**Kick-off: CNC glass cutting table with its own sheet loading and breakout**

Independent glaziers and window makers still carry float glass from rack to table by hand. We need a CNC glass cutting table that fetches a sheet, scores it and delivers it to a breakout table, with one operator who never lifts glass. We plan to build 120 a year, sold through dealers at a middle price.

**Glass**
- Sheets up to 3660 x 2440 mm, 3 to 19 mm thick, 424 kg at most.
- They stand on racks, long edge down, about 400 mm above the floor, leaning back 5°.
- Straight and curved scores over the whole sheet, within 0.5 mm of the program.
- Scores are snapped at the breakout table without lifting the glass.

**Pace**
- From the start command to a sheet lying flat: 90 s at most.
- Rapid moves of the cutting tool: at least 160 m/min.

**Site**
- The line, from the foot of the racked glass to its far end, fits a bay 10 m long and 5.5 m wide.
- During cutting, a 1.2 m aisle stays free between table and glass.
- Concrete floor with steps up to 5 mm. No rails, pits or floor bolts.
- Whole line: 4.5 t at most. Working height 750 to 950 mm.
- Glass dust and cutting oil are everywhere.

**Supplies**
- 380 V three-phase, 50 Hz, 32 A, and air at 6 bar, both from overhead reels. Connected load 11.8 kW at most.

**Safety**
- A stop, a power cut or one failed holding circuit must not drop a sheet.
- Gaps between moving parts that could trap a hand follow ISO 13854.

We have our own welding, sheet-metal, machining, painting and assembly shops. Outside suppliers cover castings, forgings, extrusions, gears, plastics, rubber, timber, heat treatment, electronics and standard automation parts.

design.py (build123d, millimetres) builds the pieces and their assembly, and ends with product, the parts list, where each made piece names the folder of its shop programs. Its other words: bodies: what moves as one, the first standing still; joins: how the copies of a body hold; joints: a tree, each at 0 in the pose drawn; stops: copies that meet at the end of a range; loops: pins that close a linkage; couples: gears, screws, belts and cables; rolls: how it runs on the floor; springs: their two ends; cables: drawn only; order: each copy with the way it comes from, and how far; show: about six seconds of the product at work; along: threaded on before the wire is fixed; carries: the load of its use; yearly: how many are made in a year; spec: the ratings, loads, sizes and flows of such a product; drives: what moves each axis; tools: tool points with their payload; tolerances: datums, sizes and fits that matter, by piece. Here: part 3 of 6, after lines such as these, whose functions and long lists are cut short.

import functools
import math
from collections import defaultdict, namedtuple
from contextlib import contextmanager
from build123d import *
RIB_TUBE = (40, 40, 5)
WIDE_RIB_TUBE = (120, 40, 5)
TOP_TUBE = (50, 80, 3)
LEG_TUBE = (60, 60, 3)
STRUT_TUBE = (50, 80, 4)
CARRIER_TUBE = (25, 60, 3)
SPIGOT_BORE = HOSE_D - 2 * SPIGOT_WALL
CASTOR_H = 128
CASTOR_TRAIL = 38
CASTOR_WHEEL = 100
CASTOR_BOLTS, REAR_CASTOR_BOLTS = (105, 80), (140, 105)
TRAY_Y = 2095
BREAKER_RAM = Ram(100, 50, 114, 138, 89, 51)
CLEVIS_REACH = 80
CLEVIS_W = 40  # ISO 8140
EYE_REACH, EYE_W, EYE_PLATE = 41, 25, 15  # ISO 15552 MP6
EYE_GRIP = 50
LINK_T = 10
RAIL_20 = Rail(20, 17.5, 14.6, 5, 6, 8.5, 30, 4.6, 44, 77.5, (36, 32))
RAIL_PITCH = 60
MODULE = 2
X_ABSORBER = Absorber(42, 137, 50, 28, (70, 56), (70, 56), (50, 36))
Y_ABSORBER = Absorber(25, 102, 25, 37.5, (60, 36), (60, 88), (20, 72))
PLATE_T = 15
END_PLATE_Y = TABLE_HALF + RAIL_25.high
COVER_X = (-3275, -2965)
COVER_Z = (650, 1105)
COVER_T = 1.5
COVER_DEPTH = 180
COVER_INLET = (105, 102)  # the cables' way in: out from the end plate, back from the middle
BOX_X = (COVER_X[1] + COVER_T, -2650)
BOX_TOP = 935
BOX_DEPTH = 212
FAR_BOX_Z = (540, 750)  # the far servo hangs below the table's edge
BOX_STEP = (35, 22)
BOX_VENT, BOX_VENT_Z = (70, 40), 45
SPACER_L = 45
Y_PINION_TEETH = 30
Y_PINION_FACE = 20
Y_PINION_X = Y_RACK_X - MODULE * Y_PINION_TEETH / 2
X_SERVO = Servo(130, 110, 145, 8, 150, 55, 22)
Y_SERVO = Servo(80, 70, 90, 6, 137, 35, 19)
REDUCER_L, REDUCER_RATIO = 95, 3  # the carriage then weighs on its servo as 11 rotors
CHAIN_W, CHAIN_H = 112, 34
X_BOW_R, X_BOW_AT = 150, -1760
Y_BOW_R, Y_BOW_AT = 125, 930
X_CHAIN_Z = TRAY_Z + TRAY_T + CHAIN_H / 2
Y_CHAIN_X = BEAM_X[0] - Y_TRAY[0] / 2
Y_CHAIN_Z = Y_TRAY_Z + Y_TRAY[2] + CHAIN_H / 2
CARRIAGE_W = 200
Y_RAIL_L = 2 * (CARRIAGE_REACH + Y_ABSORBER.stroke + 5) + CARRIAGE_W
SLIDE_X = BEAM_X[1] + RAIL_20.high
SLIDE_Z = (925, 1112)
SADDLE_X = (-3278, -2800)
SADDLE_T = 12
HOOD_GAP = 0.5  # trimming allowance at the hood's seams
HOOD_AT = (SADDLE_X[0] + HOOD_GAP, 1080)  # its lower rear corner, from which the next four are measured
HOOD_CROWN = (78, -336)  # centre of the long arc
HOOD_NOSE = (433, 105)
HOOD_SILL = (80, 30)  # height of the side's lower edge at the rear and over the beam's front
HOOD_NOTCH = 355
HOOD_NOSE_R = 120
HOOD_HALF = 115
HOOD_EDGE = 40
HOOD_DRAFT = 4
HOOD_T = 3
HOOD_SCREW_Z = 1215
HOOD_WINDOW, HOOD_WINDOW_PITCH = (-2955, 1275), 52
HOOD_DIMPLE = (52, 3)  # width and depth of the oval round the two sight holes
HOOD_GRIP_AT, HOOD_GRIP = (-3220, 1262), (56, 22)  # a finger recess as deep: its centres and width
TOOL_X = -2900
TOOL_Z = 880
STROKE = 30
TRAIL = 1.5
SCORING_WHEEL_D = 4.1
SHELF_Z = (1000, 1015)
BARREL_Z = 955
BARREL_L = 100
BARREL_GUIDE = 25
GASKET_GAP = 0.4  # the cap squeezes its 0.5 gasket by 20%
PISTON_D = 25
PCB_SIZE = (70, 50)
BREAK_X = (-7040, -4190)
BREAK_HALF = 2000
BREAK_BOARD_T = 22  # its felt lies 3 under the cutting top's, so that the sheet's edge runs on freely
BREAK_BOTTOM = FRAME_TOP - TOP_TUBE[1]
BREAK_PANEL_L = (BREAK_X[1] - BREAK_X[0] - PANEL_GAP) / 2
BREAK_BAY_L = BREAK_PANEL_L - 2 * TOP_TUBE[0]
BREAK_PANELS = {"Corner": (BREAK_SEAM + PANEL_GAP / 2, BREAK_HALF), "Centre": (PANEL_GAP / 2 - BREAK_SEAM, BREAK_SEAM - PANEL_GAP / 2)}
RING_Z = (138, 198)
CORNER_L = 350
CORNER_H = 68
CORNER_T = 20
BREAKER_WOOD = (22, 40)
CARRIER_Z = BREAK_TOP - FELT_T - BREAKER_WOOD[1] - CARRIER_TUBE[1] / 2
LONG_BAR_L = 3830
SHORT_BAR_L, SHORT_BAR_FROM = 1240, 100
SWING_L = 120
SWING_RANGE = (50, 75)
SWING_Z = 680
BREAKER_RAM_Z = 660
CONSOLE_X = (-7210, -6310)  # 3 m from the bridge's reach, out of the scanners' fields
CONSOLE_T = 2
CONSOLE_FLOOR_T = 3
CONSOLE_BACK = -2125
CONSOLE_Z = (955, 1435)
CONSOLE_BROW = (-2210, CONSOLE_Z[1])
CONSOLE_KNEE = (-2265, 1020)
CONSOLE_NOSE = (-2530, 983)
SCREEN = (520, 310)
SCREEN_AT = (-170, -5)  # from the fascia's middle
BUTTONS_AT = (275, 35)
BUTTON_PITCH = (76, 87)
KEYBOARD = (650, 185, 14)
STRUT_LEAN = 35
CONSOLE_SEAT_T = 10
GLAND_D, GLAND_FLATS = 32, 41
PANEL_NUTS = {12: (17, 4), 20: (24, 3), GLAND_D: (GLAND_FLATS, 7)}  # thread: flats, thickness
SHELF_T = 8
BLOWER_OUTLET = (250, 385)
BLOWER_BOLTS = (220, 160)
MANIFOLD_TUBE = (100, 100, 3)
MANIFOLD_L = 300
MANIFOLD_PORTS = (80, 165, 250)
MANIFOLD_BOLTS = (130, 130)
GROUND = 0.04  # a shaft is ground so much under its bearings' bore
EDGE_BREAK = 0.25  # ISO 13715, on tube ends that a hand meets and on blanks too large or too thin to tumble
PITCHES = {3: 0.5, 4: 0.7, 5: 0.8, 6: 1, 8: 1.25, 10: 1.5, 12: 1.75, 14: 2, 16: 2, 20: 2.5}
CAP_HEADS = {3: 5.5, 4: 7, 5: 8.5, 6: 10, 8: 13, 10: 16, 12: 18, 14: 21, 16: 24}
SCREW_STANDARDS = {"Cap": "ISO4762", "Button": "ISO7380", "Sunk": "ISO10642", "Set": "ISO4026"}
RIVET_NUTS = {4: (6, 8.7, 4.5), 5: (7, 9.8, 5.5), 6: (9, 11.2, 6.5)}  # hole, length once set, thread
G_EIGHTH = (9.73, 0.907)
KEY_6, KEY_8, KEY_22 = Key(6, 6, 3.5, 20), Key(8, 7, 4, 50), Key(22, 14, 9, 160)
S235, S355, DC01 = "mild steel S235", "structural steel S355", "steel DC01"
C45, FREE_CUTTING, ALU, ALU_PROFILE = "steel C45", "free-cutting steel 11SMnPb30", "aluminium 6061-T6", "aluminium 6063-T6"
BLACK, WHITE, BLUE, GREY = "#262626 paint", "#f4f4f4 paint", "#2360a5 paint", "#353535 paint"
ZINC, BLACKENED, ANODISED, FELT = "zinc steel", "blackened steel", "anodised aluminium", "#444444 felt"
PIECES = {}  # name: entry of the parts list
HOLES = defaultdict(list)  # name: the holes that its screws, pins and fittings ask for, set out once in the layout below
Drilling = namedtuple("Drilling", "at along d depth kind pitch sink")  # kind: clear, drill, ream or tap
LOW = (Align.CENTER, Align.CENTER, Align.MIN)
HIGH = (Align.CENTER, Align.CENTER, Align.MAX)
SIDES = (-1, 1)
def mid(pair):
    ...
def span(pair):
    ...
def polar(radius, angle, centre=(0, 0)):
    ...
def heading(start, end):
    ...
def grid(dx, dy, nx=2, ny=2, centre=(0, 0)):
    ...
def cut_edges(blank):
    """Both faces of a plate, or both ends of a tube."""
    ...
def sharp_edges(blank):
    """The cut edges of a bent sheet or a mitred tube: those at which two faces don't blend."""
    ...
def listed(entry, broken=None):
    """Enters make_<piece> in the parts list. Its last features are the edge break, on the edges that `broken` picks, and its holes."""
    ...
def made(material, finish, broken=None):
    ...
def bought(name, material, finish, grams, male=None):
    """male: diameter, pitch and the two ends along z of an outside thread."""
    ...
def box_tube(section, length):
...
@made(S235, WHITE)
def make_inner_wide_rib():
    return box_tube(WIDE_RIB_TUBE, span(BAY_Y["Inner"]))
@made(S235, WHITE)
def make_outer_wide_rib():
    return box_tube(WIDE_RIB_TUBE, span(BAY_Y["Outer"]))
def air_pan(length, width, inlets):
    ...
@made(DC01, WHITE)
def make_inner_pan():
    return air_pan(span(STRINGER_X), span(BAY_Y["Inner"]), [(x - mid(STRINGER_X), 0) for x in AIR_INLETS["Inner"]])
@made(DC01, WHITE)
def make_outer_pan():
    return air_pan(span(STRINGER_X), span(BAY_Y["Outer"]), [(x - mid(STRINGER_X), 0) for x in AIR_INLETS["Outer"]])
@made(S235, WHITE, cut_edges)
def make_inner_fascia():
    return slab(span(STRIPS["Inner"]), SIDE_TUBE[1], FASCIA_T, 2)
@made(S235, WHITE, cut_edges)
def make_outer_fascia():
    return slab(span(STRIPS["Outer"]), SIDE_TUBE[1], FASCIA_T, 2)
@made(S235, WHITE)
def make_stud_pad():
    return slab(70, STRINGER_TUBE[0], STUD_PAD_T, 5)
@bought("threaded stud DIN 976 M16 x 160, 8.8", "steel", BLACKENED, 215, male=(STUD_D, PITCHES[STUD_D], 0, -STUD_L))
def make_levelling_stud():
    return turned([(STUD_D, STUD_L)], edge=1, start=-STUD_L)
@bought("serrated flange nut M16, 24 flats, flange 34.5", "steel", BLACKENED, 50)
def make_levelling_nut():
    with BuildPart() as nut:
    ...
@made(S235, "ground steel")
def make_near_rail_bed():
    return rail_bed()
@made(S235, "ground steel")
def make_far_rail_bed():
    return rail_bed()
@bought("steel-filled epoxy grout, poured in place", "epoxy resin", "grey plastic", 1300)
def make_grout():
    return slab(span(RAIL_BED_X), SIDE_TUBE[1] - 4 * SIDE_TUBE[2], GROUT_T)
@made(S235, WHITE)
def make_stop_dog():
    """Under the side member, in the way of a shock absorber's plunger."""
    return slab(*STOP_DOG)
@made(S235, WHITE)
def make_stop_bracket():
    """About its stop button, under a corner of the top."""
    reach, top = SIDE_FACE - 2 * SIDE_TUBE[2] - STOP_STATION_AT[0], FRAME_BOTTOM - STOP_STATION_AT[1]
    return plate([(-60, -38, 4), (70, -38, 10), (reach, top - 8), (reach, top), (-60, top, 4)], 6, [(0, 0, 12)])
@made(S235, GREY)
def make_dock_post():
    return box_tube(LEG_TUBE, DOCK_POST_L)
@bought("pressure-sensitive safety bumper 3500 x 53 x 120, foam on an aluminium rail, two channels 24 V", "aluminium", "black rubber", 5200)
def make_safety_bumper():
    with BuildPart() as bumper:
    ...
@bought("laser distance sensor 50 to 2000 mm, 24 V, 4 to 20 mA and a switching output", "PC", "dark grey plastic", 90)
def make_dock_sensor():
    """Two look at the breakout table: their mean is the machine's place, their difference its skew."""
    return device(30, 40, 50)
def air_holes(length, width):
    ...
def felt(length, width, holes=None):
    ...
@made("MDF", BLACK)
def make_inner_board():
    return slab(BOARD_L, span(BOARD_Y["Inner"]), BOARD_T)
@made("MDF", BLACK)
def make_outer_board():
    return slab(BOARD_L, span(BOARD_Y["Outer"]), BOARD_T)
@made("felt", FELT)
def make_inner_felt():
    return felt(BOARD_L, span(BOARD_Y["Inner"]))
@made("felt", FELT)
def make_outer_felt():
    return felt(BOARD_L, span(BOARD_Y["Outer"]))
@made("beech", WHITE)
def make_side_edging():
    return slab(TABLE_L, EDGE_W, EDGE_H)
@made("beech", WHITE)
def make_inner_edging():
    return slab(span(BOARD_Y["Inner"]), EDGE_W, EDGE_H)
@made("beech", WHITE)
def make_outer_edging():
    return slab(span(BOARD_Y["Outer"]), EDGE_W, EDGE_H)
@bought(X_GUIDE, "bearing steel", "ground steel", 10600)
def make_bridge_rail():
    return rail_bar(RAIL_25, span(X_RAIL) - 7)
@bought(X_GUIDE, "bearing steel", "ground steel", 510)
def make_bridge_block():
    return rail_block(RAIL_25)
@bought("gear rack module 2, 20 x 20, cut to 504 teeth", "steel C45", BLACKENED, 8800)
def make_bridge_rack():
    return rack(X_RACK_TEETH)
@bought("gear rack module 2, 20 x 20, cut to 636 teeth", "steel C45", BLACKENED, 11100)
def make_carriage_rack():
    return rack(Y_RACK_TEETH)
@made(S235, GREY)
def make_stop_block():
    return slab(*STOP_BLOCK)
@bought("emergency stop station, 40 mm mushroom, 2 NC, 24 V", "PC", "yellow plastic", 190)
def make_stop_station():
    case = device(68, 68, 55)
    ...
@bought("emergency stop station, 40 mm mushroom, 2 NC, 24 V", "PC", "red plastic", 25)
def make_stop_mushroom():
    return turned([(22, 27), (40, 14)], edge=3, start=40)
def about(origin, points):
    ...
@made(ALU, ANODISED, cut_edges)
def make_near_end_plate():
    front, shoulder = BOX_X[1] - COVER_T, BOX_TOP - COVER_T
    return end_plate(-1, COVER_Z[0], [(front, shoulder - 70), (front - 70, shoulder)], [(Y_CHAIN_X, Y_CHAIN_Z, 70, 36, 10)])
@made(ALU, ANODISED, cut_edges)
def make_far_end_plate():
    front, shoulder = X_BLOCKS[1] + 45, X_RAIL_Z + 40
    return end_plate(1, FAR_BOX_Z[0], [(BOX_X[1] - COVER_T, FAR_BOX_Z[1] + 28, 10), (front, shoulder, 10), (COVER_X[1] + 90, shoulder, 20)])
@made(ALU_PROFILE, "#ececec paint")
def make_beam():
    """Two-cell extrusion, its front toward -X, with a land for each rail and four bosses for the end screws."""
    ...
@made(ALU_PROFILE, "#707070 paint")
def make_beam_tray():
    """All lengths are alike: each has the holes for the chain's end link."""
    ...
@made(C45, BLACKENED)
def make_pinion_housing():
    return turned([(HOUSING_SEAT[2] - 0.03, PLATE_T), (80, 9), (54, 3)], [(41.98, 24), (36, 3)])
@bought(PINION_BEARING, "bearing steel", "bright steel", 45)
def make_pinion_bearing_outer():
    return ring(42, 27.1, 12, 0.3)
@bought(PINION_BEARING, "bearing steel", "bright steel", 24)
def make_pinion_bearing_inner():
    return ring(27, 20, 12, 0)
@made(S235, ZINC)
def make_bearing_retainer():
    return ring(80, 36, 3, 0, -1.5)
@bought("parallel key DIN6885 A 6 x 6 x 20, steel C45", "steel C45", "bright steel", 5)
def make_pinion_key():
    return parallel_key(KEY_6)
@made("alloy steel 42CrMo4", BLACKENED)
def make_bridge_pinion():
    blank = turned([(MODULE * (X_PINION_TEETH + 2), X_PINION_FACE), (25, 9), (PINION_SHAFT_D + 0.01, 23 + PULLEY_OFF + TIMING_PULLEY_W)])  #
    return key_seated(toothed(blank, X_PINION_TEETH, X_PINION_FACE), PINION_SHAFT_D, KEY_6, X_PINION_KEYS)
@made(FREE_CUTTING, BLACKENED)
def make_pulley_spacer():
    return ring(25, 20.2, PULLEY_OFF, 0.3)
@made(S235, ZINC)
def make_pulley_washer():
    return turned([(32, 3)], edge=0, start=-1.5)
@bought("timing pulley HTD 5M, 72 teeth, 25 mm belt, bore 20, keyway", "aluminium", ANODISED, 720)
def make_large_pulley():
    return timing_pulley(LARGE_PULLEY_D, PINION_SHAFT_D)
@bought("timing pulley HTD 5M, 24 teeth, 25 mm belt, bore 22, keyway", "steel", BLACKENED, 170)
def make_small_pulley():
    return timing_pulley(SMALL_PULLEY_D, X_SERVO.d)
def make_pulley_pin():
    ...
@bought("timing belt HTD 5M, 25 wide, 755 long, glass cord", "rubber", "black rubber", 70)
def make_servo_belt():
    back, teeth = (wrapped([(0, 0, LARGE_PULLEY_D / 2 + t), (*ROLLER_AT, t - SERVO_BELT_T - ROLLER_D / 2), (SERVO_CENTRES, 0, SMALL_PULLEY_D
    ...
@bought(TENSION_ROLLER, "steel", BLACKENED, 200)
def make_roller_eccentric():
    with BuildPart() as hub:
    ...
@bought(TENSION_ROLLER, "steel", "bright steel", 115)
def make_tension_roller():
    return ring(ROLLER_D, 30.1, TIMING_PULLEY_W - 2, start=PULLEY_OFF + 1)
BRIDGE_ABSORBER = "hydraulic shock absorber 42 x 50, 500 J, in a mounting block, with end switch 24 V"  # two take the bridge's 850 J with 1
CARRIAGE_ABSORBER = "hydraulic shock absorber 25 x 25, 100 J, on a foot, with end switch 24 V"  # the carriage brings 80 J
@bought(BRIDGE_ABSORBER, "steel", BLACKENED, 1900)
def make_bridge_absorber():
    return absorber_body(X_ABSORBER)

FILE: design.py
@bought(BRIDGE_ABSORBER, "steel", BLACKENED, 100)
def make_bridge_plunger():
    return absorber_plunger(X_ABSORBER)


@bought(CARRIAGE_ABSORBER, "aluminium", ANODISED, 550)
def make_carriage_absorber():
    return absorber_body(Y_ABSORBER)


@bought(CARRIAGE_ABSORBER, "steel", "bright steel", 25)
def make_carriage_plunger():
    return absorber_plunger(Y_ABSORBER)


@made(FREE_CUTTING, BLACKENED)
def make_motor_spacer():
    return ring(18, 8.5, SPACER_L)


BRIDGE_SERVO = "AC servo motor 130 flange, 1 kW 380 V, 4.8 N m at 2000 rpm, 14.3 N m peak, 3000 rpm at most, with 13 N m spring brake 24 V and 17 bit absolute encoder"


@bought(BRIDGE_SERVO, "aluminium", BLACK, 7000)
def make_bridge_servo():
    return servo_case(X_SERVO)


@bought(BRIDGE_SERVO, "steel", "bright steel", 550)
def make_bridge_rotor():
    return servo_rotor(X_SERVO)


COVER_SECTION = [(0, -COVER_T), (COVER_DEPTH - 45, -COVER_T), (COVER_DEPTH, 45), (COVER_DEPTH, 230),
                 (COVER_DEPTH - 55, span(COVER_Z) + COVER_T), (0, span(COVER_Z) + COVER_T)]  # outward from the end plate's inner face, and up
FAR_FLOOR = FAR_BOX_Z[0] - COVER_Z[0] - COVER_T
FAR_COVER_SECTION = [(0, FAR_FLOOR), (BOX_DEPTH, FAR_FLOOR), (BOX_DEPTH, FAR_BOX_Z[1] - COVER_Z[0]), *COVER_SECTION[-2:]]
COVER_BEND = 4


@made(DC01, BLUE, sharp_edges)
def make_end_cover():
    """The cables' slot is open, so that the cover comes off with them in place."""
    sheet = folded(COVER_SECTION, COVER_T, span(COVER_X), COVER_BEND)
    with BuildPart() as cover:
        add(sheet)
        with BuildSketch(Plane.XZ), Locations((0, COVER_INLET[1])):
            RectangleRounded(2 * COVER_INLET[0] + 30, 80, 10)
        extrude(amount=5, both=True, mode=Mode.SUBTRACT)
    return cover.part


@made(DC01, BLUE)
def make_pulley_guard():
    """Stands between the cables' slot and the belt."""
    return plate([(PLATE_T + 1, 0), (COVER_DEPTH - 48, 0), (COVER_DEPTH - 4, 46), (COVER_DEPTH - 4, 140, 5), (PLATE_T + 1, 140, 5)], COVER_T)


@made(DC01, BLUE, sharp_edges)
def make_far_end_cover():
    return folded(FAR_COVER_SECTION, COVER_T, span(COVER_X), COVER_BEND)


def cover_side(section, start, notch=()):
    corners = [(*p, COVER_BEND + COVER_T) for p in section[1:-1]]
    return plate([(start, section[0][1]), *corners, (start, section[-1][1]), *notch], COVER_T)


@made(DC01, BLUE, cut_edges)
def make_cover_back():
    return cover_side(COVER_SECTION, 0)


@made(DC01, BLUE, cut_edges)
def make_far_cover_back():
    return cover_side(FAR_COVER_SECTION, 0)


@made(DC01, BLUE, cut_edges)
def make_near_cover_front():
    """Notched for the servo's cables and belt."""
    start = PLATE_T + 0.5
    return cover_side(COVER_SECTION, start, [(start, 200), (135, 200, 10), (135, 120, 10), (66, 120, 6), (66, 10, 6), (start, 10)])


@made(DC01, BLUE, cut_edges)
def make_far_cover_front():
    start = PLATE_T + 0.5
    return cover_side(FAR_COVER_SECTION, start, [(start, 92), (140, 92, 10), (140, -35, 10), (start, -35)])


@made(DC01, GREY, sharp_edges)
def make_far_box():
    return folded(FAR_COVER_SECTION[:3], COVER_T, span(BOX_X), COVER_BEND)


@made(DC01, GREY, sharp_edges)
def make_far_box_lid():
    top = FAR_COVER_SECTION[2][1]
    return folded([(BOX_DEPTH - COVER_T, top), (PLATE_T + COVER_T, top), (PLATE_T + COVER_T, top + 21)], COVER_T, span(BOX_X), COVER_BEND)


@made(DC01, GREY)
def make_far_box_end():
    return cover_side([*FAR_COVER_SECTION[:3], (0, FAR_COVER_SECTION[2][1])], 0)


@made(DC01, GREY, sharp_edges)
def make_motor_box():
    length, high = span(BOX_X), BOX_TOP - COVER_Z[0]
    step, drop = BOX_STEP
    sheet = folded([(length, 0), (length, high - drop), (length - step, high - drop), (length - step, high), (0, high)], COVER_T, BOX_DEPTH)
    with BuildPart() as box:
        add(sheet)
        with BuildSketch(Plane((length, BOX_VENT_Z, 0), x_dir=(0, 0, 1), z_dir=(1, 0, 0))):  # the servo's case stands between this vent and the belt
            RectangleRounded(*BOX_VENT, 5)
        extrude(amount=-COVER_T, mode=Mode.SUBTRACT)
    return box.part


@made(DC01, GREY, cut_edges)
def make_box_face():
    length, high = span(BOX_X), BOX_TOP - COVER_Z[0]
    step, drop = BOX_STEP
    return plate([(0, 24), (length, 24), (length, high - drop, 3), (length - step, high - drop, 2), (length - step, high, 3), (0, high)], COVER_T)


@made(DC01, GREY, cut_edges)
def make_box_side():
    return plate(oblong((PLATE_T + 130, BOX_DEPTH), (24, BOX_TOP - COVER_Z[0] - COVER_T)), COVER_T)


@made(DC01, BLUE, sharp_edges)
def make_box_tray():
    return folded([(0, -COVER_T), (BOX_DEPTH + 4, -COVER_T), (BOX_DEPTH + 4, 26)], COVER_T, span(BOX_X))


@made(S235, BLACK)
def make_chain_arm():
    """Hangs from the near end plate and carries the lower chain's moving end under the table's edge."""
    drop = COVER_Z[0] + 50 - X_CHAIN_Z - 2 * X_BOW_R - CHAIN_H / 2
    return folded([(0, drop), (0, 0), (END_PLATE_Y - TRAY_Y + CHAIN_W / 2, 0)], 4, 70)


@bought("energy chain 112 x 34, R150, 2200 long", "PA6", "black plastic", 2800)
def make_bridge_chain():
    return chain_bow(X_BOW_R)  # its straight runs are drawn with the cables


@bought("energy chain 112 x 34, R125, 2700 long", "PA6", "black plastic", 3900)
def make_carriage_chain():
    return chain_bow(Y_BOW_R)  # its straight runs are drawn with the cables


@bought("end link for energy chain 112 x 34, with strain relief", "PA6", "black plastic", 90)
def make_chain_end():
    with BuildPart() as end:
        Box(60, CHAIN_W, CHAIN_H, align=LOW)
        chamfer(end.edges().filter_by(Axis.X), 3)
        with Locations((0, 0, 4)):
            Box(60, CHAIN_W - 16, CHAIN_H, align=LOW, mode=Mode.SUBTRACT)
    return end.part


# ---------------------------------------------------------------- carriage and scoring head

Y_GUIDE = "profile rail 20 with two carriages, 4020 long, 17.8 kN"


@bought(Y_GUIDE, "bearing steel", "ground steel", 8700)
def make_carriage_rail():
    return rail_bar(RAIL_20, Y_RAIL_L)


@bought(Y_GUIDE, "bearing steel", "ground steel", 300)
def make_carriage_block():
    return rail_block(RAIL_20)


@made(ALU, "black anodised aluminium")
def make_slide_plate():
    return slab(CARRIAGE_W, span(SLIDE_Z), PLATE_T, 3)


SERVO_SEAT = (0, 0, Y_SERVO.pilot)


@made(ALU, "black anodised aluminium", cut_edges)
def make_saddle():
    """About the servo's axis; air, oil and sensor lines go down through the window."""
    xs = (SADDLE_X[0] - Y_PINION_X, SADDLE_X[1] - Y_PINION_X)
    return plate(oblong(xs, (-CARRIAGE_W / 2, CARRIAGE_W / 2), 3), SADDLE_T, [SERVO_SEAT], [(TOOL_X + 55 - Y_PINION_X, 0, 36, 40, 8)])


CARRIAGE_SERVO = "AC servo motor 80 flange, 750 W 380 V, 2.4 N m, 7.2 N m peak, 3000 rpm, 17 bit absolute encoder"


@bought(CARRIAGE_SERVO, "aluminium", BLACK, 2300)
def make_carriage_servo():
    return servo_case(Y_SERVO)


@bought(CARRIAGE_SERVO, "steel", "bright steel", 495)
def make_carriage_rotor():
    return servo_rotor(Y_SERVO)


REDUCER = "planetary gearbox 80 flange, 3:1, 5 arcmin, 19 mm shafts"


@bought(REDUCER, "aluminium", ANODISED, 1400)
def make_reducer():
    """Its output flange is z = 0; the servo sits on the other."""
    with BuildPart() as case:
        with BuildSketch(Plane.XY, Plane.XY.offset(14 - REDUCER_L)):
            RectangleRounded(Y_SERVO.flange, Y_SERVO.flange, 6)
        extrude(amount=-14)
        Cylinder(Y_SERVO.pilot / 2 + 2, REDUCER_L, align=HIGH)
        Cylinder(Y_SERVO.pilot / 2 - 0.02, 3, align=LOW)
        with Locations((0, 0, -REDUCER_L)):
            Cylinder(Y_SERVO.pilot / 2, 7, mode=Mode.SUBTRACT)
        Cylinder(15.02, 2 * REDUCER_L, mode=Mode.SUBTRACT)
    return case.part


@bought(REDUCER, "steel", "bright steel", 140)
def make_reducer_input():
    return keywayed(ring(30, Y_SERVO.d, REDUCER_L - 49, start=4 - REDUCER_L), Y_SERVO.d, KEY_6)


@bought(REDUCER, "steel", "bright steel", 340)
def make_reducer_output():
    return key_seated(turned([(30, 48), (Y_SERVO.d, Y_SERVO.shaft - 3)], start=-45), Y_SERVO.d, KEY_6, [22], Mode.ADD)


@made("alloy steel 42CrMo4", BLACKENED)
def make_carriage_pinion():
    blank = turned([(MODULE * (Y_PINION_TEETH + 2), Y_PINION_FACE), (33, 14)], [(Y_SERVO.d, Y_PINION_FACE + 14)])
    return keywayed(toothed(blank, Y_PINION_TEETH, Y_PINION_FACE), Y_SERVO.d, KEY_6)


HOOD_R = math.dist(HOOD_CROWN, HOOD_NOSE) + HOOD_NOSE_R


def hood_dome(hand, inset=0, skirt=0):
    """The form that a hood half is trimmed from, open on z = 0. hand: 1 if the machine's front lies toward +X."""
    grow = skirt * math.tan(math.radians(HOOD_DRAFT)) - inset
    crown, nose, blend = HOOD_R + grow, HOOD_NOSE_R + grow, heading(HOOD_CROWN, HOOD_NOSE)
    with BuildPart() as dome:
        with BuildSketch(Plane.XY.offset(-skirt)):
            with BuildLine():
                brow = [polar(crown, angle, HOOD_CROWN) for angle in (180 - blend, 90, blend)]
                chin = [polar(nose, angle, HOOD_NOSE) for angle in (blend, 0, -90)]
                tail = [(2 * HOOD_CROWN[0] - x, y) for x, y in chin[::-1]]
                arcs = [ThreePointArc([(hand * x, y) for x, y in points]) for points in (tail, brow, chin)]
                Line(arcs[2] @ 1, arcs[0] @ 0)
            make_face()
        extrude(amount=HOOD_HALF - inset + skirt, dir=(0, 0, 1))
        draft(dome.faces().filter_by(Axis.Z, reverse=True), Plane.XY.offset(-skirt), HOOD_DRAFT)
        fillet(dome.faces().sort_by(Axis.Z)[-1].edges(), HOOD_EDGE - inset)
        for centre, high, wide in ((HOOD_WINDOW, HOOD_WINDOW_PITCH, HOOD_DIMPLE[0]), (HOOD_GRIP_AT, *HOOD_GRIP)) if hand > 0 else ():
            for sunk in (0, HOOD_DIMPLE[1]):
                with BuildSketch(Plane.XY.offset(HOOD_HALF - inset - sunk)), Locations(about(HOOD_AT, [centre])):
                    SlotCenterToCenter(high, wide + inset / 2 - 4 * sunk, rotation=90)
            loft(mode=Mode.SUBTRACT)
    return dome.part


def notch(hand, corners):
    return plate([(hand * x, y, 12) for x, y in corners], 4 * HOOD_HALF)


def hood_half(hand, cuts):
    """cuts: outlines taken out of the flat side."""
    outside, room = hood_dome(hand), hood_dome(hand, HOOD_T, 1)
    notches = [notch(hand, corners) for corners in cuts]
    with BuildPart() as half:
        add(outside)
        add(room, mode=Mode.SUBTRACT)
        with Locations((hand * HOOD_R, HOOD_R, 0)):
            Box(2 * HOOD_R, 2 * HOOD_R, 4 * HOOD_HALF, mode=Mode.INTERSECT)
        add(notches, mode=Mode.SUBTRACT)
    return half.part


BEAM_NOTCH = [(-30, -30), (HOOD_NOTCH, -30), (HOOD_NOTCH, HOOD_SILL[1]), (-30, HOOD_SILL[0])]
CHAIN_NOTCH = oblong([Y_CHAIN_X - HOOD_AT[0] + s * (CHAIN_W / 2 + 6) for s in SIDES], (-30, Y_CHAIN_Z + 2 * Y_BOW_R + 25 - HOOD_AT[1]))


@made("ABS", "#2360a5 plastic")
def make_near_hood():
    return hood_half(1, [BEAM_NOTCH])


@made("ABS", "#2360a5 plastic")
def make_far_hood():
    return hood_half(-1, [BEAM_NOTCH, CHAIN_NOTCH])


@made("aluminium 5052-H32", BLUE, cut_edges)
def make_hood_back():
    high = HOOD_AT[1] + HOOD_CROWN[1] + math.sqrt(HOOD_R ** 2 - HOOD_CROWN[0] ** 2) - SLIDE_Z[1]
    return plate([(-HOOD_HALF, 0, 4), (HOOD_HALF, 0, 4), (HOOD_HALF, high - 9, HOOD_EDGE), (0, high), (-HOOD_HALF, high - 9, HOOD_EDGE)], 2)


@made(DC01, ZINC)
def make_hood_stay():
    half, high = HOOD_GAP + HOOD_HALF - HOOD_T, HOOD_SCREW_Z + 15 - SLIDE_Z[1] - SADDLE_T
    return folded([(-half, high), (-half, 0), (half, 0), (half, high)], 3, 30)


@made(DC01, ZINC)
def make_chain_post():
    high = Y_CHAIN_Z + 2 * Y_BOW_R - CHAIN_H / 2 - SLIDE_Z[1] - SADDLE_T
    return folded([(70, high), (0, high), (0, 3), (-35, 3)], 3, 100)


@made(ALU, "black anodised aluminium")
def make_head_shelf():
    back = SLIDE_X + PLATE_T - TOOL_X
    return plate([(back, -45), (42, -45, 15), (42, 70, 15), (back, 70)], span(SHELF_Z), [(0, 0, 44.3)])


@made(ALU, "black anodised aluminium")
def make_head_barrel():
    below = SHELF_Z[1] - BARREL_Z
    return turned([(44, below), (74, 8), (48, BARREL_L - below - 8)], [(14, BARREL_GUIDE), (PISTON_D, BARREL_L - BARREL_GUIDE)])


@made(ALU, "black anodised aluminium")
def make_head_cap():
    return turned([(48, 10)])


@made("rubber NBR", "black rubber")
def make_cap_gasket():
    return ring(48, PISTON_D + 1, 0.5, 0, -0.25)


@bought("wrapped composite bush 12 x 14 x 25", "bronze", "tin-plated steel", 8)
def make_head_bush():
    return ring(14, 12, BARREL_GUIDE, 0)


PISTON_Z = TOOL_Z + 44
PISTON_H = 15
PISTON_THREAD = (8, PITCHES[8], 10)  # with its run into the relief


@made("stainless steel 303", "stainless steel")
def make_piston():
    """From the M8 stud up: rod, stop collar inside the spring, and the piston with its O-ring groove."""
    collar = BARREL_L + GASKET_GAP - BARREL_GUIDE - STROKE - PISTON_H
    rod = BARREL_Z + BARREL_GUIDE + STROKE - PISTON_Z - 12
    return turned([(8, 9), (6.2, 3), (11.96, rod), (17, collar), (PISTON_D - 0.1, 6), (20.6, 3.15), (PISTON_D - 0.1, PISTON_H - 9.15)])


@bought("O-ring 20.5 x 2.5 NBR", "rubber NBR", "black rubber", 0.5)
def make_piston_seal():
    with BuildPart() as seal:
        Torus(11.45, 1.25)
    return seal.part


HEAD_SPRING = {"wire": 1.8, "outer": 23, "active_coils": 11, "free_length": 90, "fitted_length": BARREL_L + GASKET_GAP - BARREL_GUIDE - PISTON_H}


@made("spring steel", BLACKENED)
def make_head_spring():
    return coil(HEAD_SPRING)


@made(FREE_CUTTING, BLACKENED)
def make_head_nose():
    return turned([(24, 31)], [(10.99, 8), (6.8, 23)])


@bought("ball bearing 694 2RS, 4 x 11 x 4", "bearing steel", "bright steel", 1.1)
def make_swivel_outer():
    return ring(11, 6.3, 4, 0.15)

@bought("ball bearing 694 2RS, 4 x 11 x 4", "bearing steel", "bright steel", 0.6)
def make_swivel_inner():
    return ring(6.2, 4, 4, 0)


@made("brass C360", "brass")
def make_tool_seat():
    return revolved([(0, 8), (3, 8), (3, 0.3), (3.3, 0), (6.7, 0), (7, 0.3), (7, 14), (2.75, 14), (2.75, 15), (2.003, 15), (2.003, 22.7), (1.7, 23), (0, 23)])


WHEEL_HOLDER = "glass cutting wheel holder, shank 6, oil-fed through the shank, with carbide wheel 4.1 x 1.08 x 1.4, 145 degrees"


@bought(WHEEL_HOLDER, "steel", "bright steel", 3)
def make_wheel_holder():
    """z = 0 is the wheel's lowest point; the wheel trails toward -X."""
    with BuildPart() as holder:
        with Locations((0, 0, 0.8)):
            Cylinder(4, 9.2, align=LOW)
            Cylinder(2.99, 16.2, align=LOW)
        Box(10, 1.14, 5, align=LOW, mode=Mode.SUBTRACT)
        Cylinder(0.5, 17, align=LOW, mode=Mode.SUBTRACT)
        with Locations(Location((-TRAIL, 0, SCORING_WHEEL_D / 2), (90, 0, 0))):
            Cylinder(0.68, 4)
    return holder.part


@bought(WHEEL_HOLDER, "carbide", "dark steel", 0.13)
def make_scoring_wheel():
    r = SCORING_WHEEL_D / 2
    return revolved([(0.7, -0.54), (r - 0.17, -0.54), (r, 0), (r - 0.17, 0.54), (0.7, 0.54)])


@bought("push-in elbow G1/8 for 6 mm tube", "brass", "nickel", 14, male=(*G_EIGHTH, 0, -7))
def make_head_elbow():
    return elbow(G_EIGHTH[0], 6)


@bought("push-in fitting M5 for 4 mm tube", "brass", "nickel", 4, male=(5, 0.8, 0, -4))
def make_oil_nipple():
    return turned([(5, 4), (8, 14)], [(2, 8), (4, 10)], 0.3, -4)


@bought("photoelectric glass edge sensor M12 x 1, 24 V PNP", "brass", "nickel", 35, male=(12, 1, 0, -45))
def make_edge_sensor():
    return turned([(12, 45), (19, 4), (12, 12)], start=-45)


@bought("proportional pressure valve 24 V, 0 to 10 V, 0 to 6 bar", "aluminium", ANODISED, 350)
def make_pressure_valve():
    return device(50, 40, 110)


@bought("cutting oil tank 0.3 l with solenoid drip valve 24 V", "PC", "#30343a plastic", 420)
def make_oil_tank():
    with BuildPart() as tank:
        Box(30, 92, 3, align=LOW)
        Box(40, 40, 50, align=LOW)
        with Locations((0, 0, 50)):
            Cylinder(28, 125, align=LOW)
            Cylinder(14, 140, align=LOW)
    return tank.part


@made("FR4", "green")
def make_head_board():
    with BuildPart() as board:
        Box(*PCB_SIZE, 1.6, align=LOW)
    return board.part


@bought("nylon spacer 6 x 3.2 x 6", "PA6", "white plastic", 0.2)
def make_board_spacer():
    return ring(6, 3.2, 6, 0)


# ---------------------------------------------------------------- breakout table

@made(S235, WHITE)
def make_top_end():
    return box_tube(TOP_TUBE, span(BREAK_X) - 6)


@made(S235, WHITE)
def make_top_cap():
    return slab(*TOP_TUBE, 6)


@made(S235, WHITE)
def make_top_runner():
    return box_tube(TOP_TUBE, 2 * (BREAK_HALF - TOP_TUBE[0]))


@made(S235, WHITE)
def make_top_trimmer():
    return box_tube(TOP_TUBE, BREAK_BAY_L)


@made(S235, WHITE)
def make_bay_rib():
    return box_tube(RIB_TUBE, BREAK_BAY_L)


@made(S235, WHITE)
def make_seam_rib():
    return box_tube(WIDE_RIB_TUBE, BREAK_BAY_L)


@made(DC01, WHITE)
def make_corner_pan():
    return air_pan(BREAK_BAY_L, span(BREAK_PANELS["Corner"]) - 2 * TOP_TUBE[0], [(0, 0)])


@made(DC01, WHITE)
def make_centre_pan():
    return air_pan(BREAK_BAY_L, span(BREAK_PANELS["Centre"]) - 2 * TOP_TUBE[0], [(0, 0)])


@made(S235, WHITE, cut_edges)
def make_leg():
    return box_tube(LEG_TUBE, BREAK_BOTTOM - RING_Z[1])


@made(S235, WHITE, cut_edges)
def make_socket_leg():
    return box_tube(LEG_TUBE, BREAK_BOTTOM - RING_Z[1])


@made(S235, WHITE)
def make_ring_end():
    return box_tube(LEG_TUBE, span(BREAK_X) - 6)


@made(S235, WHITE)
def make_ring_cap():
    return slab(*LEG_TUBE, 6)


@made(S235, WHITE)
def make_ring_runner():
    return box_tube(LEG_TUBE, 2 * (BREAK_HALF - LEG_TUBE[0]))


@made(S235, WHITE)
def make_middle_ring_runner():
    return box_tube(LEG_TUBE, 2 * (BREAK_HALF - LEG_TUBE[0]))


@made(S235, WHITE, cut_edges)
def make_ring_tie():
    return box_tube(LEG_TUBE, span(BREAK_X) / 2 - 1.5 * LEG_TUBE[0])


@made(S235, WHITE, cut_edges)
def make_blower_shelf():
    """About the blower; it lies across a corner of the lower frame, clear of the leg."""
    return plate([(-150, -148, 8), (180, -148, 8), (280, 10, 8), (280, 125, 8), (-150, 125, 8)], SHELF_T)


@made(S235, WHITE)
def make_ring_pad():
    return slab(116, 140, 8, 8)


PROP_Z = (RING_Z[1] + CORNER_T, BREAK_BOTTOM - 8)


@made(S235, WHITE)
def make_middle_leg():
    return box_tube(LEG_TUBE, span(PROP_Z))


@made(S235, WHITE)
def make_leg_head():
    return slab(110, 120, BREAK_BOTTOM - PROP_Z[1], 8)


@made(S235, WHITE)
def make_leg_shoe():
    return slab(70, 70, CORNER_T, 6)


@made(S235, BLACK, cut_edges)
def make_corner_plate():
    return plate([(4, 4, 6), (CORNER_L, 4), (CORNER_L, 62), (62, CORNER_L), (4, CORNER_L)], CORNER_T)


@made(S235, BLACK, sharp_edges)
def make_corner_skirt():
    return folded([(0, CORNER_L), (0, 0), (CORNER_L, 0)], 4, CORNER_H)


@bought("levelling foot M20 x 330, base 110", "steel", "dark steel", 1300, male=(20, 2.5, 40, 370))
def make_levelling_foot():
    return revolved([(0, 0), (55, 0), (55, 8), (22, 24), (15, 26), (15, 40), (10, 40), (10, 370), (0, 370)])


@listed({"bought": "ISO4035 M20"})
def make_lock_nut():
    with BuildPart() as nut:
        with BuildSketch():
            RegularPolygon(15, 6, major_radius=False)
            Circle(10, mode=Mode.SUBTRACT)
        extrude(amount=10)
    return nut.part


@made("MDF", BLACK)
def make_corner_board():
    return slab(BREAK_PANEL_L, span(BREAK_PANELS["Corner"]), BREAK_BOARD_T)


@made("MDF", BLACK)
def make_centre_board():
    """Two lie side by side under one felt."""
    return slab(BREAK_PANEL_L, span(BREAK_PANELS["Centre"]) / 2, BREAK_BOARD_T)


@made("felt", FELT)
def make_corner_felt():
    return felt(BREAK_PANEL_L, span(BREAK_PANELS["Corner"]))


@made("felt", FELT)
def make_centre_felt():
    width = span(BREAK_PANELS["Centre"])
    return felt(BREAK_PANEL_L, width, [(x, y + s * width / 4) for s in SIDES for x, y in air_holes(BREAK_PANEL_L, width / 2)])


@made(S235, WHITE)
def make_long_carrier():
    return box_tube(CARRIER_TUBE, LONG_BAR_L)


@made(S235, WHITE)
def make_short_carrier():
    return box_tube(CARRIER_TUBE, SHORT_BAR_L)


@made("beech", "#c8c8c8 paint")
def make_long_breaker():
    return slab(LONG_BAR_L, *BREAKER_WOOD)


@made("beech", BLACK)
def make_short_breaker():
    return slab(SHORT_BAR_L, *BREAKER_WOOD)


CARRIER_BOTTOM = CARRIER_Z - CARRIER_TUBE[1] / 2
SWING_PIVOT = polar(-SWING_L, SWING_RANGE[0], (0, SWING_Z))  # from the bar's pin


@made(S235, WHITE, cut_edges)
def make_breaker_yoke():
    """Carries a cross bar's two halves under the long bar."""
    half = [(170, -105, 20), (210, 0), (SHORT_BAR_FROM + 10, 0), (SHORT_BAR_FROM + 10, -38, 8)]
    return plate(half + [(-x, *rest) for x, *rest in half[::-1]], 8)


@made(S235, WHITE)
def make_swing_lug():
    return plate([(-30, -30, 28), (30, -30, 28), (30, CARRIER_BOTTOM - SWING_Z), (-30, CARRIER_BOTTOM - SWING_Z)], 8, [(0, 0, 35.3)])


@made(S235, WHITE)
def make_swing_hanger():
    high = BREAK_BOTTOM - 8 - SWING_PIVOT[1]
    return plate([(-30, -30, 28), (40, -30, 26), (-18, high), (-115, high)], 8, [(0, 0, 35.3)])


@made(S235, WHITE)
def make_hanger_plate():
    return plate(oblong((-125, -10), (-52, 52), 6), 8)


@made(S235, WHITE)
def make_push_lug():
    high = CARRIER_BOTTOM - BREAKER_RAM_Z
    return plate([(-26, -24, 22), (24, -24, 22), (24, high), (-70, high)], 12)


@made(S235, WHITE)
def make_eye_hanger():
    high = BREAK_BOTTOM - BREAKER_RAM_Z
    return plate([(-20, -26, 18), (28, -26, 24), (70, high), (-20, high)], 12)


@made(S235, ZINC)
def make_swing_link():
    return link(SWING_L, (24, 24), LINK_T)


BREAKER_CYLINDER = "ISO 15552 air cylinder 100 x 50 with flow controls, 4712 N at 6 bar"


@bought(BREAKER_CYLINDER, "aluminium", ANODISED, 3000)
def make_breaker_cylinder():
    return ram_body(BREAKER_RAM)


@bought(BREAKER_CYLINDER, "steel", "chrome", 1100, male=(20, 1.5, BREAKER_RAM.shoulder, BREAKER_RAM.shoulder + 38))
def make_breaker_rod():
    return ram_rod(BREAKER_RAM)


PEDAL_VALVE = "pedal valve 5/2 G1/4 with spring return and long treadle"


@bought(PEDAL_VALVE, "aluminium", WHITE, 700)
def make_pedal_valve():
    """Hangs from z = 0; the treadle points along -Y."""
    with BuildPart() as valve:
        Box(130, 44, 4, align=HIGH)
        Box(80, 60, 45, align=HIGH)
    return valve.part


@bought(PEDAL_VALVE, "aluminium", WHITE, 350)
def make_pedal():
    with BuildPart() as treadle:
        with BuildSketch(Plane.YZ):
            Polygon((-30, -8), (-170, -48), (-240, -48), (-240, -58), (-168, -58), (-30, -30), align=None)
        extrude(amount=35, both=True)
    return treadle.part


# ---------------------------------------------------------------- console

STRUT_L = (CONSOLE_Z[0] - CONSOLE_SEAT_T - mid(RING_Z)) / math.cos(math.radians(STRUT_LEAN))
STRUT_ENDS = (-STRUT_L / 2 - 30, STRUT_L / 2)


@made(S235, WHITE)
def make_console_strut():
    """Both ends are cut level."""
    tube = box_tube(STRUT_TUBE, STRUT_L + 200)
    level = (0, *polar(1, 90 - STRUT_LEAN))
    with BuildPart() as strut:
        add(tube)
        split(bisect_by=Plane((0, 0, STRUT_ENDS[1]), z_dir=level), keep=Keep.BOTTOM)
        split(bisect_by=Plane((0, 0, STRUT_ENDS[0]), z_dir=level), keep=Keep.TOP)
        fillet(sharp_edges(strut.part), EDGE_BREAK)
    return strut.part


@made(S235, WHITE, cut_edges)
def make_console_seat():
    return slab(620, 220, CONSOLE_SEAT_T, 10)


def slope_face(low, high):
    """The middle of a sloping face of the console, in the skin's coordinates: X to the operator's right, Z out of the face."""
    outward = (*polar(1, heading(low, high) + 90), 0)
    return Plane((mid((low[0], high[0])), mid((low[1], high[1])), 0), x_dir=(0, 0, 1), z_dir=outward)


CONSOLE_ORIGIN = (CONSOLE_BACK, CONSOLE_Z[0])
CONSOLE_SECTION = about(CONSOLE_ORIGIN, [(CONSOLE_BACK, CONSOLE_Z[1]), CONSOLE_BROW, CONSOLE_KNEE, CONSOLE_NOSE, (CONSOLE_NOSE[0], CONSOLE_Z[0])])
FASCIA = slope_face(CONSOLE_SECTION[2], CONSOLE_SECTION[1])
DESK = slope_face(CONSOLE_SECTION[3], CONSOLE_SECTION[2])
BUTTONS = grid(*BUTTON_PITCH, 4, 3, BUTTONS_AT)
KEYBOARD_AT = (-115, -8)


@made(DC01, WHITE, sharp_edges)
def make_console_skin():
    sheet = folded([(0, span(CONSOLE_Z) - 25), *CONSOLE_SECTION], CONSOLE_T, span(CONSOLE_X) - 2 * CONSOLE_T, 4)
    with BuildPart() as skin:
        add(sheet)
        with BuildSketch(FASCIA):
            with Locations(SCREEN_AT):
                RectangleRounded(SCREEN[0] - 38, SCREEN[1] - 38, 2)
            with Locations(BUTTONS):
                Circle(22.4 / 2)  # IEC 60947-5-1 22 mm mounting hole
        extrude(amount=-CONSOLE_T, mode=Mode.SUBTRACT)
        with BuildSketch(DESK), Locations(KEYBOARD_AT):
            Circle(12)  # the keyboard's lead
        extrude(amount=-CONSOLE_T, mode=Mode.SUBTRACT)
    return skin.part


@made(DC01, WHITE, sharp_edges)
def make_console_floor():
    return folded([(CONSOLE_SECTION[-1][0] + CONSOLE_T, 0), (0, 0), (0, 30)], CONSOLE_FLOOR_T, span(CONSOLE_X) - 2 * CONSOLE_T)


def console_side():
    return plate([(0, 0), *[(*p, 6) for p in CONSOLE_SECTION[:-1]], CONSOLE_SECTION[-1]], CONSOLE_T)


@made(DC01, WHITE, cut_edges)
def make_console_left():
    return console_side()


@made(DC01, WHITE, cut_edges)
def make_console_right():
    return console_side()


@made(DC01, WHITE, cut_edges)
def make_console_door():
    w, h = span(CONSOLE_X) / 2 - 4, span(CONSOLE_Z) / 2 - 7
    return plate(oblong((-w, w), (-h, h), 5), COVER_T, windows=[(x, y, 120, 6, 2.5) for x, y in grid(500, 16, 2, 6, (0, 140))])


@bought("panel computer 22 inch, 24 V 60 W, with nesting software", "aluminium", "#1e1e1e plastic", 6500)
def make_panel_computer():
    with BuildPart() as computer:
        Box(*SCREEN, 5, align=LOW)
        fillet(computer.edges().filter_by(Axis.Z), 5)
        with Locations((0, 0, 5)):
            Box(SCREEN[0] - 40, SCREEN[1] - 40, 1.5, align=HIGH, mode=Mode.SUBTRACT)
        Box(SCREEN[0] - 42, SCREEN[1] - 42, 48, align=HIGH)
    return computer.part


@bought("sealed industrial keyboard with touch pad, USB 5 V", "ABS", "#333333 plastic", 1600)
def make_keyboard():
    with BuildPart() as keyboard:
        Box(*KEYBOARD, align=LOW)
        fillet(keyboard.edges().filter_by(Axis.Z), 8)
        with Locations((-65, 0, KEYBOARD[2])), GridLocations(26, 26, 18, 6):
            Box(22, 22, 3, align=LOW)
        with Locations((240, 0, KEYBOARD[2])):
            Box(110, 90, 2, mode=Mode.SUBTRACT)
    return keyboard.part


@bought("push button head 22 mm, flush, momentary", "PA6", "black plastic", 20, male=(22, 1, 0, -16))
def make_push_button():
    return turned([(22, 16), (29.5, 9), (22.5, 2)], edge=0.8, start=-16)


@bought("contact block 1 NO 24 V with collar nut for a 22 mm button", "PA6", "grey plastic", 25)
def make_contact_block():
    with BuildPart() as block:
        Cylinder(15, 22, align=HIGH)
        with Locations((0, 0, -22)):
            Box(20, 30, 28, align=HIGH)
    return block.part


@bought("warning horn 24 V, M20 x 1.5 stem", "ABS", "black plastic", 180, male=(20, 1.5, 0, -10))
def make_horn():
    return revolved([(0, -10), (10, -10), (10, 0), (36, 0), (36, 30), (28, 52), (12, 60), (0, 60)])


@bought("cable gland EN 62444 M32 x 1.5 for cables of 13 to 21 mm", "PA6", "black plastic", 35, male=(GLAND_D, 1.5, 0, -11))
def make_cable_gland():
    sleeve = turned([(GLAND_D, 11), (34, 30)], [(20, 41)], start=-11)
    with BuildPart() as gland:
        add(sleeve)
        with BuildSketch(Plane.XY, Plane.XY.offset(16)):
            RegularPolygon(GLAND_FLATS / 2, 6, major_radius=False)
            Circle(GLAND_D / 2, mode=Mode.SUBTRACT)
        extrude(amount=7)
    return gland.part


@bought("lock nut M32 x 1.5 for a cable gland", "PA6", "black plastic", 5)
def make_gland_nut():
    return panel_nut(GLAND_D)


# ---------------------------------------------------------------- nuts

@bought("lock nut M12 x 1 for a switch, 17 flats", "brass", "nickel", 5)
def make_switch_nut():
    return panel_nut(12)


@bought("lock nut M20 x 1.5 for a horn, 24 flats", "brass", "nickel", 5)
def make_horn_nut():
    return panel_nut(20)


@bought("steel rivet nut M4 with flush head, as set in a wall of up to 3", "steel", ZINC, 1.1)
def make_small_rivet_nut():
    return rivet_nut(4)


@bought("steel rivet nut M5 with flush head, as set in a wall of up to 3", "steel", ZINC, 1.6)
def make_medium_rivet_nut():
    return rivet_nut(5)


@bought("steel rivet nut M6 with flush head, as set in a wall of up to 3", "steel", ZINC, 3.4)
def make_large_rivet_nut():
    return rivet_nut(6)


@listed({"bought": "ISO7040 M5"})
def make_chain_nut():
    return stiff_nut(5, 8, 4.7, 6.2)


# ---------------------------------------------------------------- layout, in the order of assembly

UP, DOWN, AHEAD, BACK, FAR, NEAR = (0, 0, 1), (0, 0, -1), (1, 0, 0), (-1, 0, 0), (0, 1, 0), (0, -1, 0)
FLIP = Rot(180, 0, 0)
PLACES = defaultdict(list)
BODIES = defaultdict(list, base=[])
JOINS, JOINTS, LOOPS, COUPLES, STOPS, SPRINGS, DRIVES, ORDER = [], [], [], [], [], [], [], []
open_steps, open_body = [ORDER], ["base"]


def at(x, y, z, z_dir=UP, x_dir=None):
    return Plane((x, y, z), x_dir=x_dir or (FAR if abs(z_dir[0]) == 1 else AHEAD), z_dir=z_dir).location


def outward(x, y, z, s):
    """On the near (s = -1) or far side: Z points away from the machine's middle, Y is up."""
    return at(x, s * y, z, (0, s, 0), (-s, 0, 0))


def crosswise(x, y, z, s):
    """On the near or far side: X points away from the machine's middle, Y is up."""
    return at(x, s * y, z, (s, 0, 0), (0, s, 0))


def spot(place, x=0, y=0, z=0):
    return [round(v, 4) for v in (place * Pos(x, y, z)).position]


def aim(place, way=UP):
    return [round(v, 7) for v in (place * Pos(*way)).position - place.position]


def side_name(s):
    return "near" if s < 0 else "far"


def place_of(copy):
    name, _, number = copy.rpartition("-")
    return PLACES[name][int(number) - 1]


@contextmanager
def moving(body):
    open_body.append(body)
    yield
    open_body.pop()


def way_in(way, travel, then):
    return {"path": [[travel * v for v in way], *map(list, then)]} if then else {"from": list(way), "travel": travel}


@contextmanager
def group(name, way=UP, travel=300, then=(), **more):
    """What is put inside is built aside, and then comes in as one."""
    open_steps.append([])
    yield
    steps = open_steps.pop()
    open_steps[-1] += [{"group": name, "steps": steps}, {"put": ["@" + name], **way_in(way, travel, then), **more}]


def put(make, place, way=None, travel=150, body=None, also=False, then=(), **joins):
    """One copy. It leaves toward `way` (its own Z if not given), then by further moves; also: in the last step; joins: weld=[copies] and so on."""
    name = make if isinstance(make, str) else make.piece
    PLACES[name].append(place)
    copy = f"{name}-{len(PLACES[name])}"
    BODIES[body or open_body[-1]].append(copy)
    JOINS.extend([copy, other, how] for how, others in joins.items() for other in others)
    if also:
        open_steps[-1][-1]["put"].append(copy)
    elif isinstance(way, str):
        open_steps[-1].append({"put": [copy], "in_place": way})
    else:
        open_steps[-1].append({"put": [copy], **way_in(way or aim(place), travel, then)})
    return copy


def hole(copy, mouth, d, depth, kind="drill", pitch=0, sink=0):
    """A hole that goes down the mouth's -Z."""
    local = place_of(copy).inverse() * mouth
    HOLES[copy.rpartition("-")[0]].append(Drilling(local.position, Vector(aim(local, DOWN)), d, depth, kind, pitch, sink))


def tap(copy, mouth, d, engaged, pitch=None):
    pitch = pitch or PITCHES[d]
    hole(copy, mouth, d, engaged + 2 * pitch, "tap", pitch)

def screw_name(kind, d, length):
    name = f"{kind} screw M{d}x{length}"
    PIECES.setdefault(name, {"bought": f"{SCREW_STANDARDS[kind]} M{d}x{length}"})
    return name


def brings(step, copy):
    return copy in step.get("put", ()) or any(brings(inner, copy) for inner in step.get("steps", ()))


def rivet_nuts(d, face, points, into, wall, before):
    """They are set before the piece that covers them goes on."""
    bore, long, thread = RIVET_NUTS[d]
    for k, point in enumerate(points):
        mouth = face * Pos(*point)
        hole(into, mouth, bore, wall, sink=bore + 1)
        nut = put({4: make_small_rivet_nut, 5: make_medium_rivet_nut, 6: make_large_rivet_nut}[d], mouth, travel=15, also=k > 0, crimp=[into])
        hole(nut, mouth * Pos(0, 0, thread - long), d, thread, "tap", PITCHES[d])
    steps = open_steps[-1]
    steps.insert(next(k for k, step in enumerate(steps) if brings(step, before)), steps.pop())


def screws(kind, d, length, face, points, through, into, grip, pocket=0, then=None, lift=0, thin=0, nut_behind=0, clear=0):
    """Screws at points of the tapped piece's face, set with thread-locking compound. grip: how far their heads stand off it;
    pocket: depth of a counterbore; thin: a wall that takes rivet nuts; nut_behind: a wall that is bolted through;
    clear: the clearance hole, if not ISO 273 medium."""
    clear = clear or {3: 3.4, 4: 4.5, 5: 5.5, 6: 6.6, 8: 9, 10: 11, 14: 16, 16: 17.5}[d]
    if thin:
        rivet_nuts(d, face, points, into, thin, through[0])
    for k, (x, y) in enumerate(points):
        head = face * Pos(x, y, grip)
        put(screw_name(kind, d, length), head, travel=length + pocket + (lift or 1), also=k > 0 and not then, then=then(x, y) if then else ())
        if not thin and not nut_behind:
            tap(into, face * Pos(x, y), d, length - grip)
        for copy in through:
            hole(copy, head, clear, grip, "clear", sink=round(2.24 * d, 2) * (kind == "Sunk"))
            if pocket:
                hole(copy, head * Pos(0, 0, pocket), CAP_HEADS[d] + 1, pocket)
    for k, point in enumerate(points if nut_behind else ()):
        hole(into, face * Pos(*point), clear, nut_behind, "clear")
        put(make_chain_nut, face * Pos(*point, -nut_behind) * FLIP, travel=length - grip, also=k > 0)


def panel_mounted(make, nut, mouth, wall, thick, travel=30, then=()):
    """A bought part whose stud goes through a wall, and its thin nut. wall: None if it has a slot there already."""
    thread = PIECES[make.piece]["threads"][0]
    if wall:
        hole(wall, mouth, thread["d"] + 0.5, thick, "clear")
    put(make, mouth, travel=2 - thread["to"][2])
    behind = mouth * Pos(0, 0, -thick)
    hole(put(nut, behind, aim(behind, DOWN), travel, then=then), behind, thread["d"], PANEL_NUTS[thread["d"]][1], "tap", thread["pitch"])


def screwed_in(make, mouth, into, **more):
    """A bought part with a stud of its own; pipe threads go in with sealant."""
    thread = PIECES[make.piece]["threads"][0]
    tap(into, mouth, thread["d"], -thread["to"][2], thread["pitch"])
    return put(make, mouth, travel=2 - thread["to"][2], **more)


def radial(axis, z, angle):
    return axis * Pos(0, 0, z) * Rot(0, 0, angle) * Rot(0, 90, 0)


def set_screw(hub, across, shaft_d, hub_d, d, length):
    hole(hub, across * Pos(0, 0, hub_d / 2), d, (hub_d - shaft_d) / 2 + 2 * PITCHES[d], "tap", PITCHES[d])
    put(screw_name("Set", d, length), across * Pos(0, 0, shaft_d / 2 + length), travel=(hub_d - shaft_d) / 2 + 2)


def cross_pin(hub, shaft, across, hub_d, shaft_d):
    make, d = (make_hub_pin, 12) if shaft_d > 30 else (make_pulley_pin, 8)
    hole(hub, across * Pos(0, 0, hub_d / 2), d, hub_d)
    hole(shaft, across * Pos(0, 0, shaft_d / 2), d, shaft_d)
    put(make, across, travel=7 * d, press=[hub, shaft])


def pin_joint(axis, make, grip, seat, clip=make_link_circlip, then=()):
    """A headed pin from the axis's -Z side, tight in the first piece that it passes, and its circlip."""
    pin = put(make, axis * Pos(0, 0, -grip / 2), aim(axis, DOWN), 140 if then else grip + 6, then=then, press=[seat])
    put(clip, axis * Pos(0, 0, grip / 2 + 0.25), travel=60 if then else 6, then=then, snap=[pin])


def keys(make, axis, d, key, places):
    for z in places:
        put(make, axis * seat_floor(d, key, z).location, travel=15)


def bushes(make, sleeve, length):
    for turn in (Pos(), FLIP):
        put(make, place_of(sleeve) * turn * Pos(0, 0, length / 2), travel=30, press=[sleeve])


def pin_hole(copy, places=(0,), d=20):
    for x in places:
        hole(copy, place_of(copy) * Pos(x, 0, 10), d, 20, "ream")
    return copy


def flange_bearing(unit, makes, face, into, body, grub_angle, escape=None):
    housing = put(makes[0], face, travel=90)
    insert = put(makes[1], face, body=body, also=True)
    screws("Cap", unit.bolt, 30 if unit.bolt > 10 else 25, face, grid(unit.bolts, unit.bolts), [housing], into, unit.flange,
           then=escape and (lambda x, y: [escape]), lift=escape and unit.high - unit.flange + 4)
    with moving(body):
        set_screw(insert, radial(face, unit.high - 4.5, grub_angle), unit.bore - GROUND, unit.ring, 6, 6)


def joint(name, kind, on, place, limits=None, way=UP, moves=None, **more):
    JOINTS.append({"name": name, "type": kind, "on": on, "moves": moves or name, "at": spot(place), "axis": aim(place, way),
                   **({"range": list(limits)} if limits else {}), **more})


def loop(first, second, place):
    LOOPS.append({"between": [first, second], "at": spot(place), "axis": aim(place)})


def drive(name, fixed, turning, rated, peak, speed, brake=False):
    DRIVES.append({"joint": name, "by": [fixed, turning], "rated": rated, "peak": peak, "speed": speed, "brake": brake})


def stop(name, value, first, second):
    STOPS.append({"joint": name, "at": value, "between": [first, second]})


def swinging_ram(name, ram, makes, plane, eye_at, pin_at, on, pushes, lug, pins_leave, **comes):
    """An air cylinder between two pins of a plane linkage, with its rear eye and rod clevis."""
    length, reach = ram.dead + ram.stroke, math.dist(eye_at, pin_at)
    line = plane * at(*eye_at, 0, (*polar(1, heading(eye_at, pin_at)), 0), DOWN)
    out = reach - EYE_REACH - length - ram.shoulder - CLEVIS_REACH
    front = line * Pos(0, 0, EYE_REACH + length)
    with group(f"{name} cylinder", **comes), moving(f"{name} cylinder"):
        barrel = put(makes[0], front)
        rod = put(makes[1], front * Pos(0, 0, out), body=f"{name} rod", also=True)
        eye = put(make_rear_eye, line, aim(line, DOWN))
        screws("Cap", 10, 30, line * Pos(0, 0, EYE_REACH) * FLIP, grid(ram.bolts, ram.bolts), [eye], barrel, EYE_PLATE)
        clevis = put(make_rod_clevis, line * Pos(0, 0, reach), body=f"{name} rod")
        tap(clevis, line * Pos(0, 0, reach - CLEVIS_REACH) * FLIP, 20, 37, 1.5)
    with moving(on):
        pin_joint(plane * Pos(*eye_at), make_eye_pin, EYE_GRIP, lug, then=pins_leave)
    with moving(f"{name} rod"):
        pin_joint(plane * Pos(*pin_at), make_clevis_pin, CLEVIS_W, clevis, then=pins_leave)
    joint(f"{name} cylinder", "hinge", on, plane * Pos(*eye_at))
    joint(f"{name} rod", "slide", f"{name} cylinder", front)
    loop(f"{name} rod", pushes, plane * Pos(*pin_at))
    return barrel, rod


def castor(top, pad, name, makes=(make_castor_plate, make_castor_fork, make_castor_wheel), bolts=CASTOR_BOLTS):
    fixed = put(makes[0], top, DOWN)
    put(makes[1], top, body=f"{name} fork", also=True)
    axle = top * at(-CASTOR_TRAIL, 0, CASTOR_WHEEL / 2 - CASTOR_H, FAR)
    wheel = put(makes[2], axle, body=name, also=True)
    screws("Cap", 8, 16, top * FLIP, grid(*bolts), [fixed], pad, 6)
    joint(f"{name} fork", "hinge", open_body[-1], top)
    joint(name, "hinge", f"{name} fork", axle)
    return [name, wheel]


def cylinder_switch(face, barrel):
    screws("Cap", 3, 12, face, [(0, 0)], [put(make_cylinder_switch, face, travel=20)], barrel, 6)
    return face


def shock_absorber(size, makes, seat, **comes):
    body = put(makes[0], seat, **comes)
    return body, put(makes[1], seat * at(size.length, 0, size.axis, AHEAD), also=True)


def hose_cuffs(spigots):
    for spigot in spigots:
        put(make_hose_cuff, place_of(spigot), travel=35, clamp=[spigot])


def air_blower(name, floor, shelf):
    """A blower with its manifold; gives the mouths of the six hose spigots."""
    blower = put(make_blower, floor, travel=60)
    screws("Cap", 8, 16, floor, grid(*BLOWER_BOLTS), [blower], shelf, 8)
    outlet, spigots = floor * at(BLOWER_OUTLET[0], -160, BLOWER_OUTLET[1], AHEAD), []
    with group(f"{name} manifold", aim(outlet), 40):
        flange = put(make_manifold_flange, outlet * Pos(0, 0, 3))
        box = put(make_manifold, outlet * Pos(0, 0, 6 + MANIFOLD_L / 2), weld=[flange])
        put(make_manifold_cap, outlet * Pos(0, 0, 7.5 + MANIFOLD_L), weld=[box])
        for angle in (0, 180):
            for z in MANIFOLD_PORTS:
                wall = radial(outlet, z, angle) * Pos(0, 0, MANIFOLD_TUBE[0] / 2)
                hole(box, wall, SPIGOT_BORE, MANIFOLD_TUBE[2])
                spigots.append(put(make_hose_spigot, wall, weld=[box]))
    screws("Cap", 8, 16, outlet, grid(*MANIFOLD_BOLTS), [flange], blower, 6)
    hose_cuffs(spigots)
    return [place_of(spigot) * Pos(0, 0, 40) for spigot in spigots]


def profile_rail(rail, makes, seat, length, blocks_at, into, body):
    bar = put(makes[0], seat)
    blocks = [put(makes[1], seat * Pos(x, 0), body=body, also=True) for x in blocks_at]
    row = grid(RAIL_PITCH, 0, int((length - 30) // RAIL_PITCH) + 1, 1)
    for points in (row[::2], row[1::2]):
        screws("Cap", rail.screw, 4 * rail.screw - 4, seat, points, [bar], into, rail.h - rail.sink, rail.sink, clear=rail.hole)
        between_screws = [RAIL_PITCH - (x - points[0][0]) % (2 * RAIL_PITCH) for x in blocks_at]
        open_steps[-1][-1]["aside"] = {block: aim(seat, (shift, 0, 0)) for block, shift in zip(blocks, between_screws)}
    return blocks
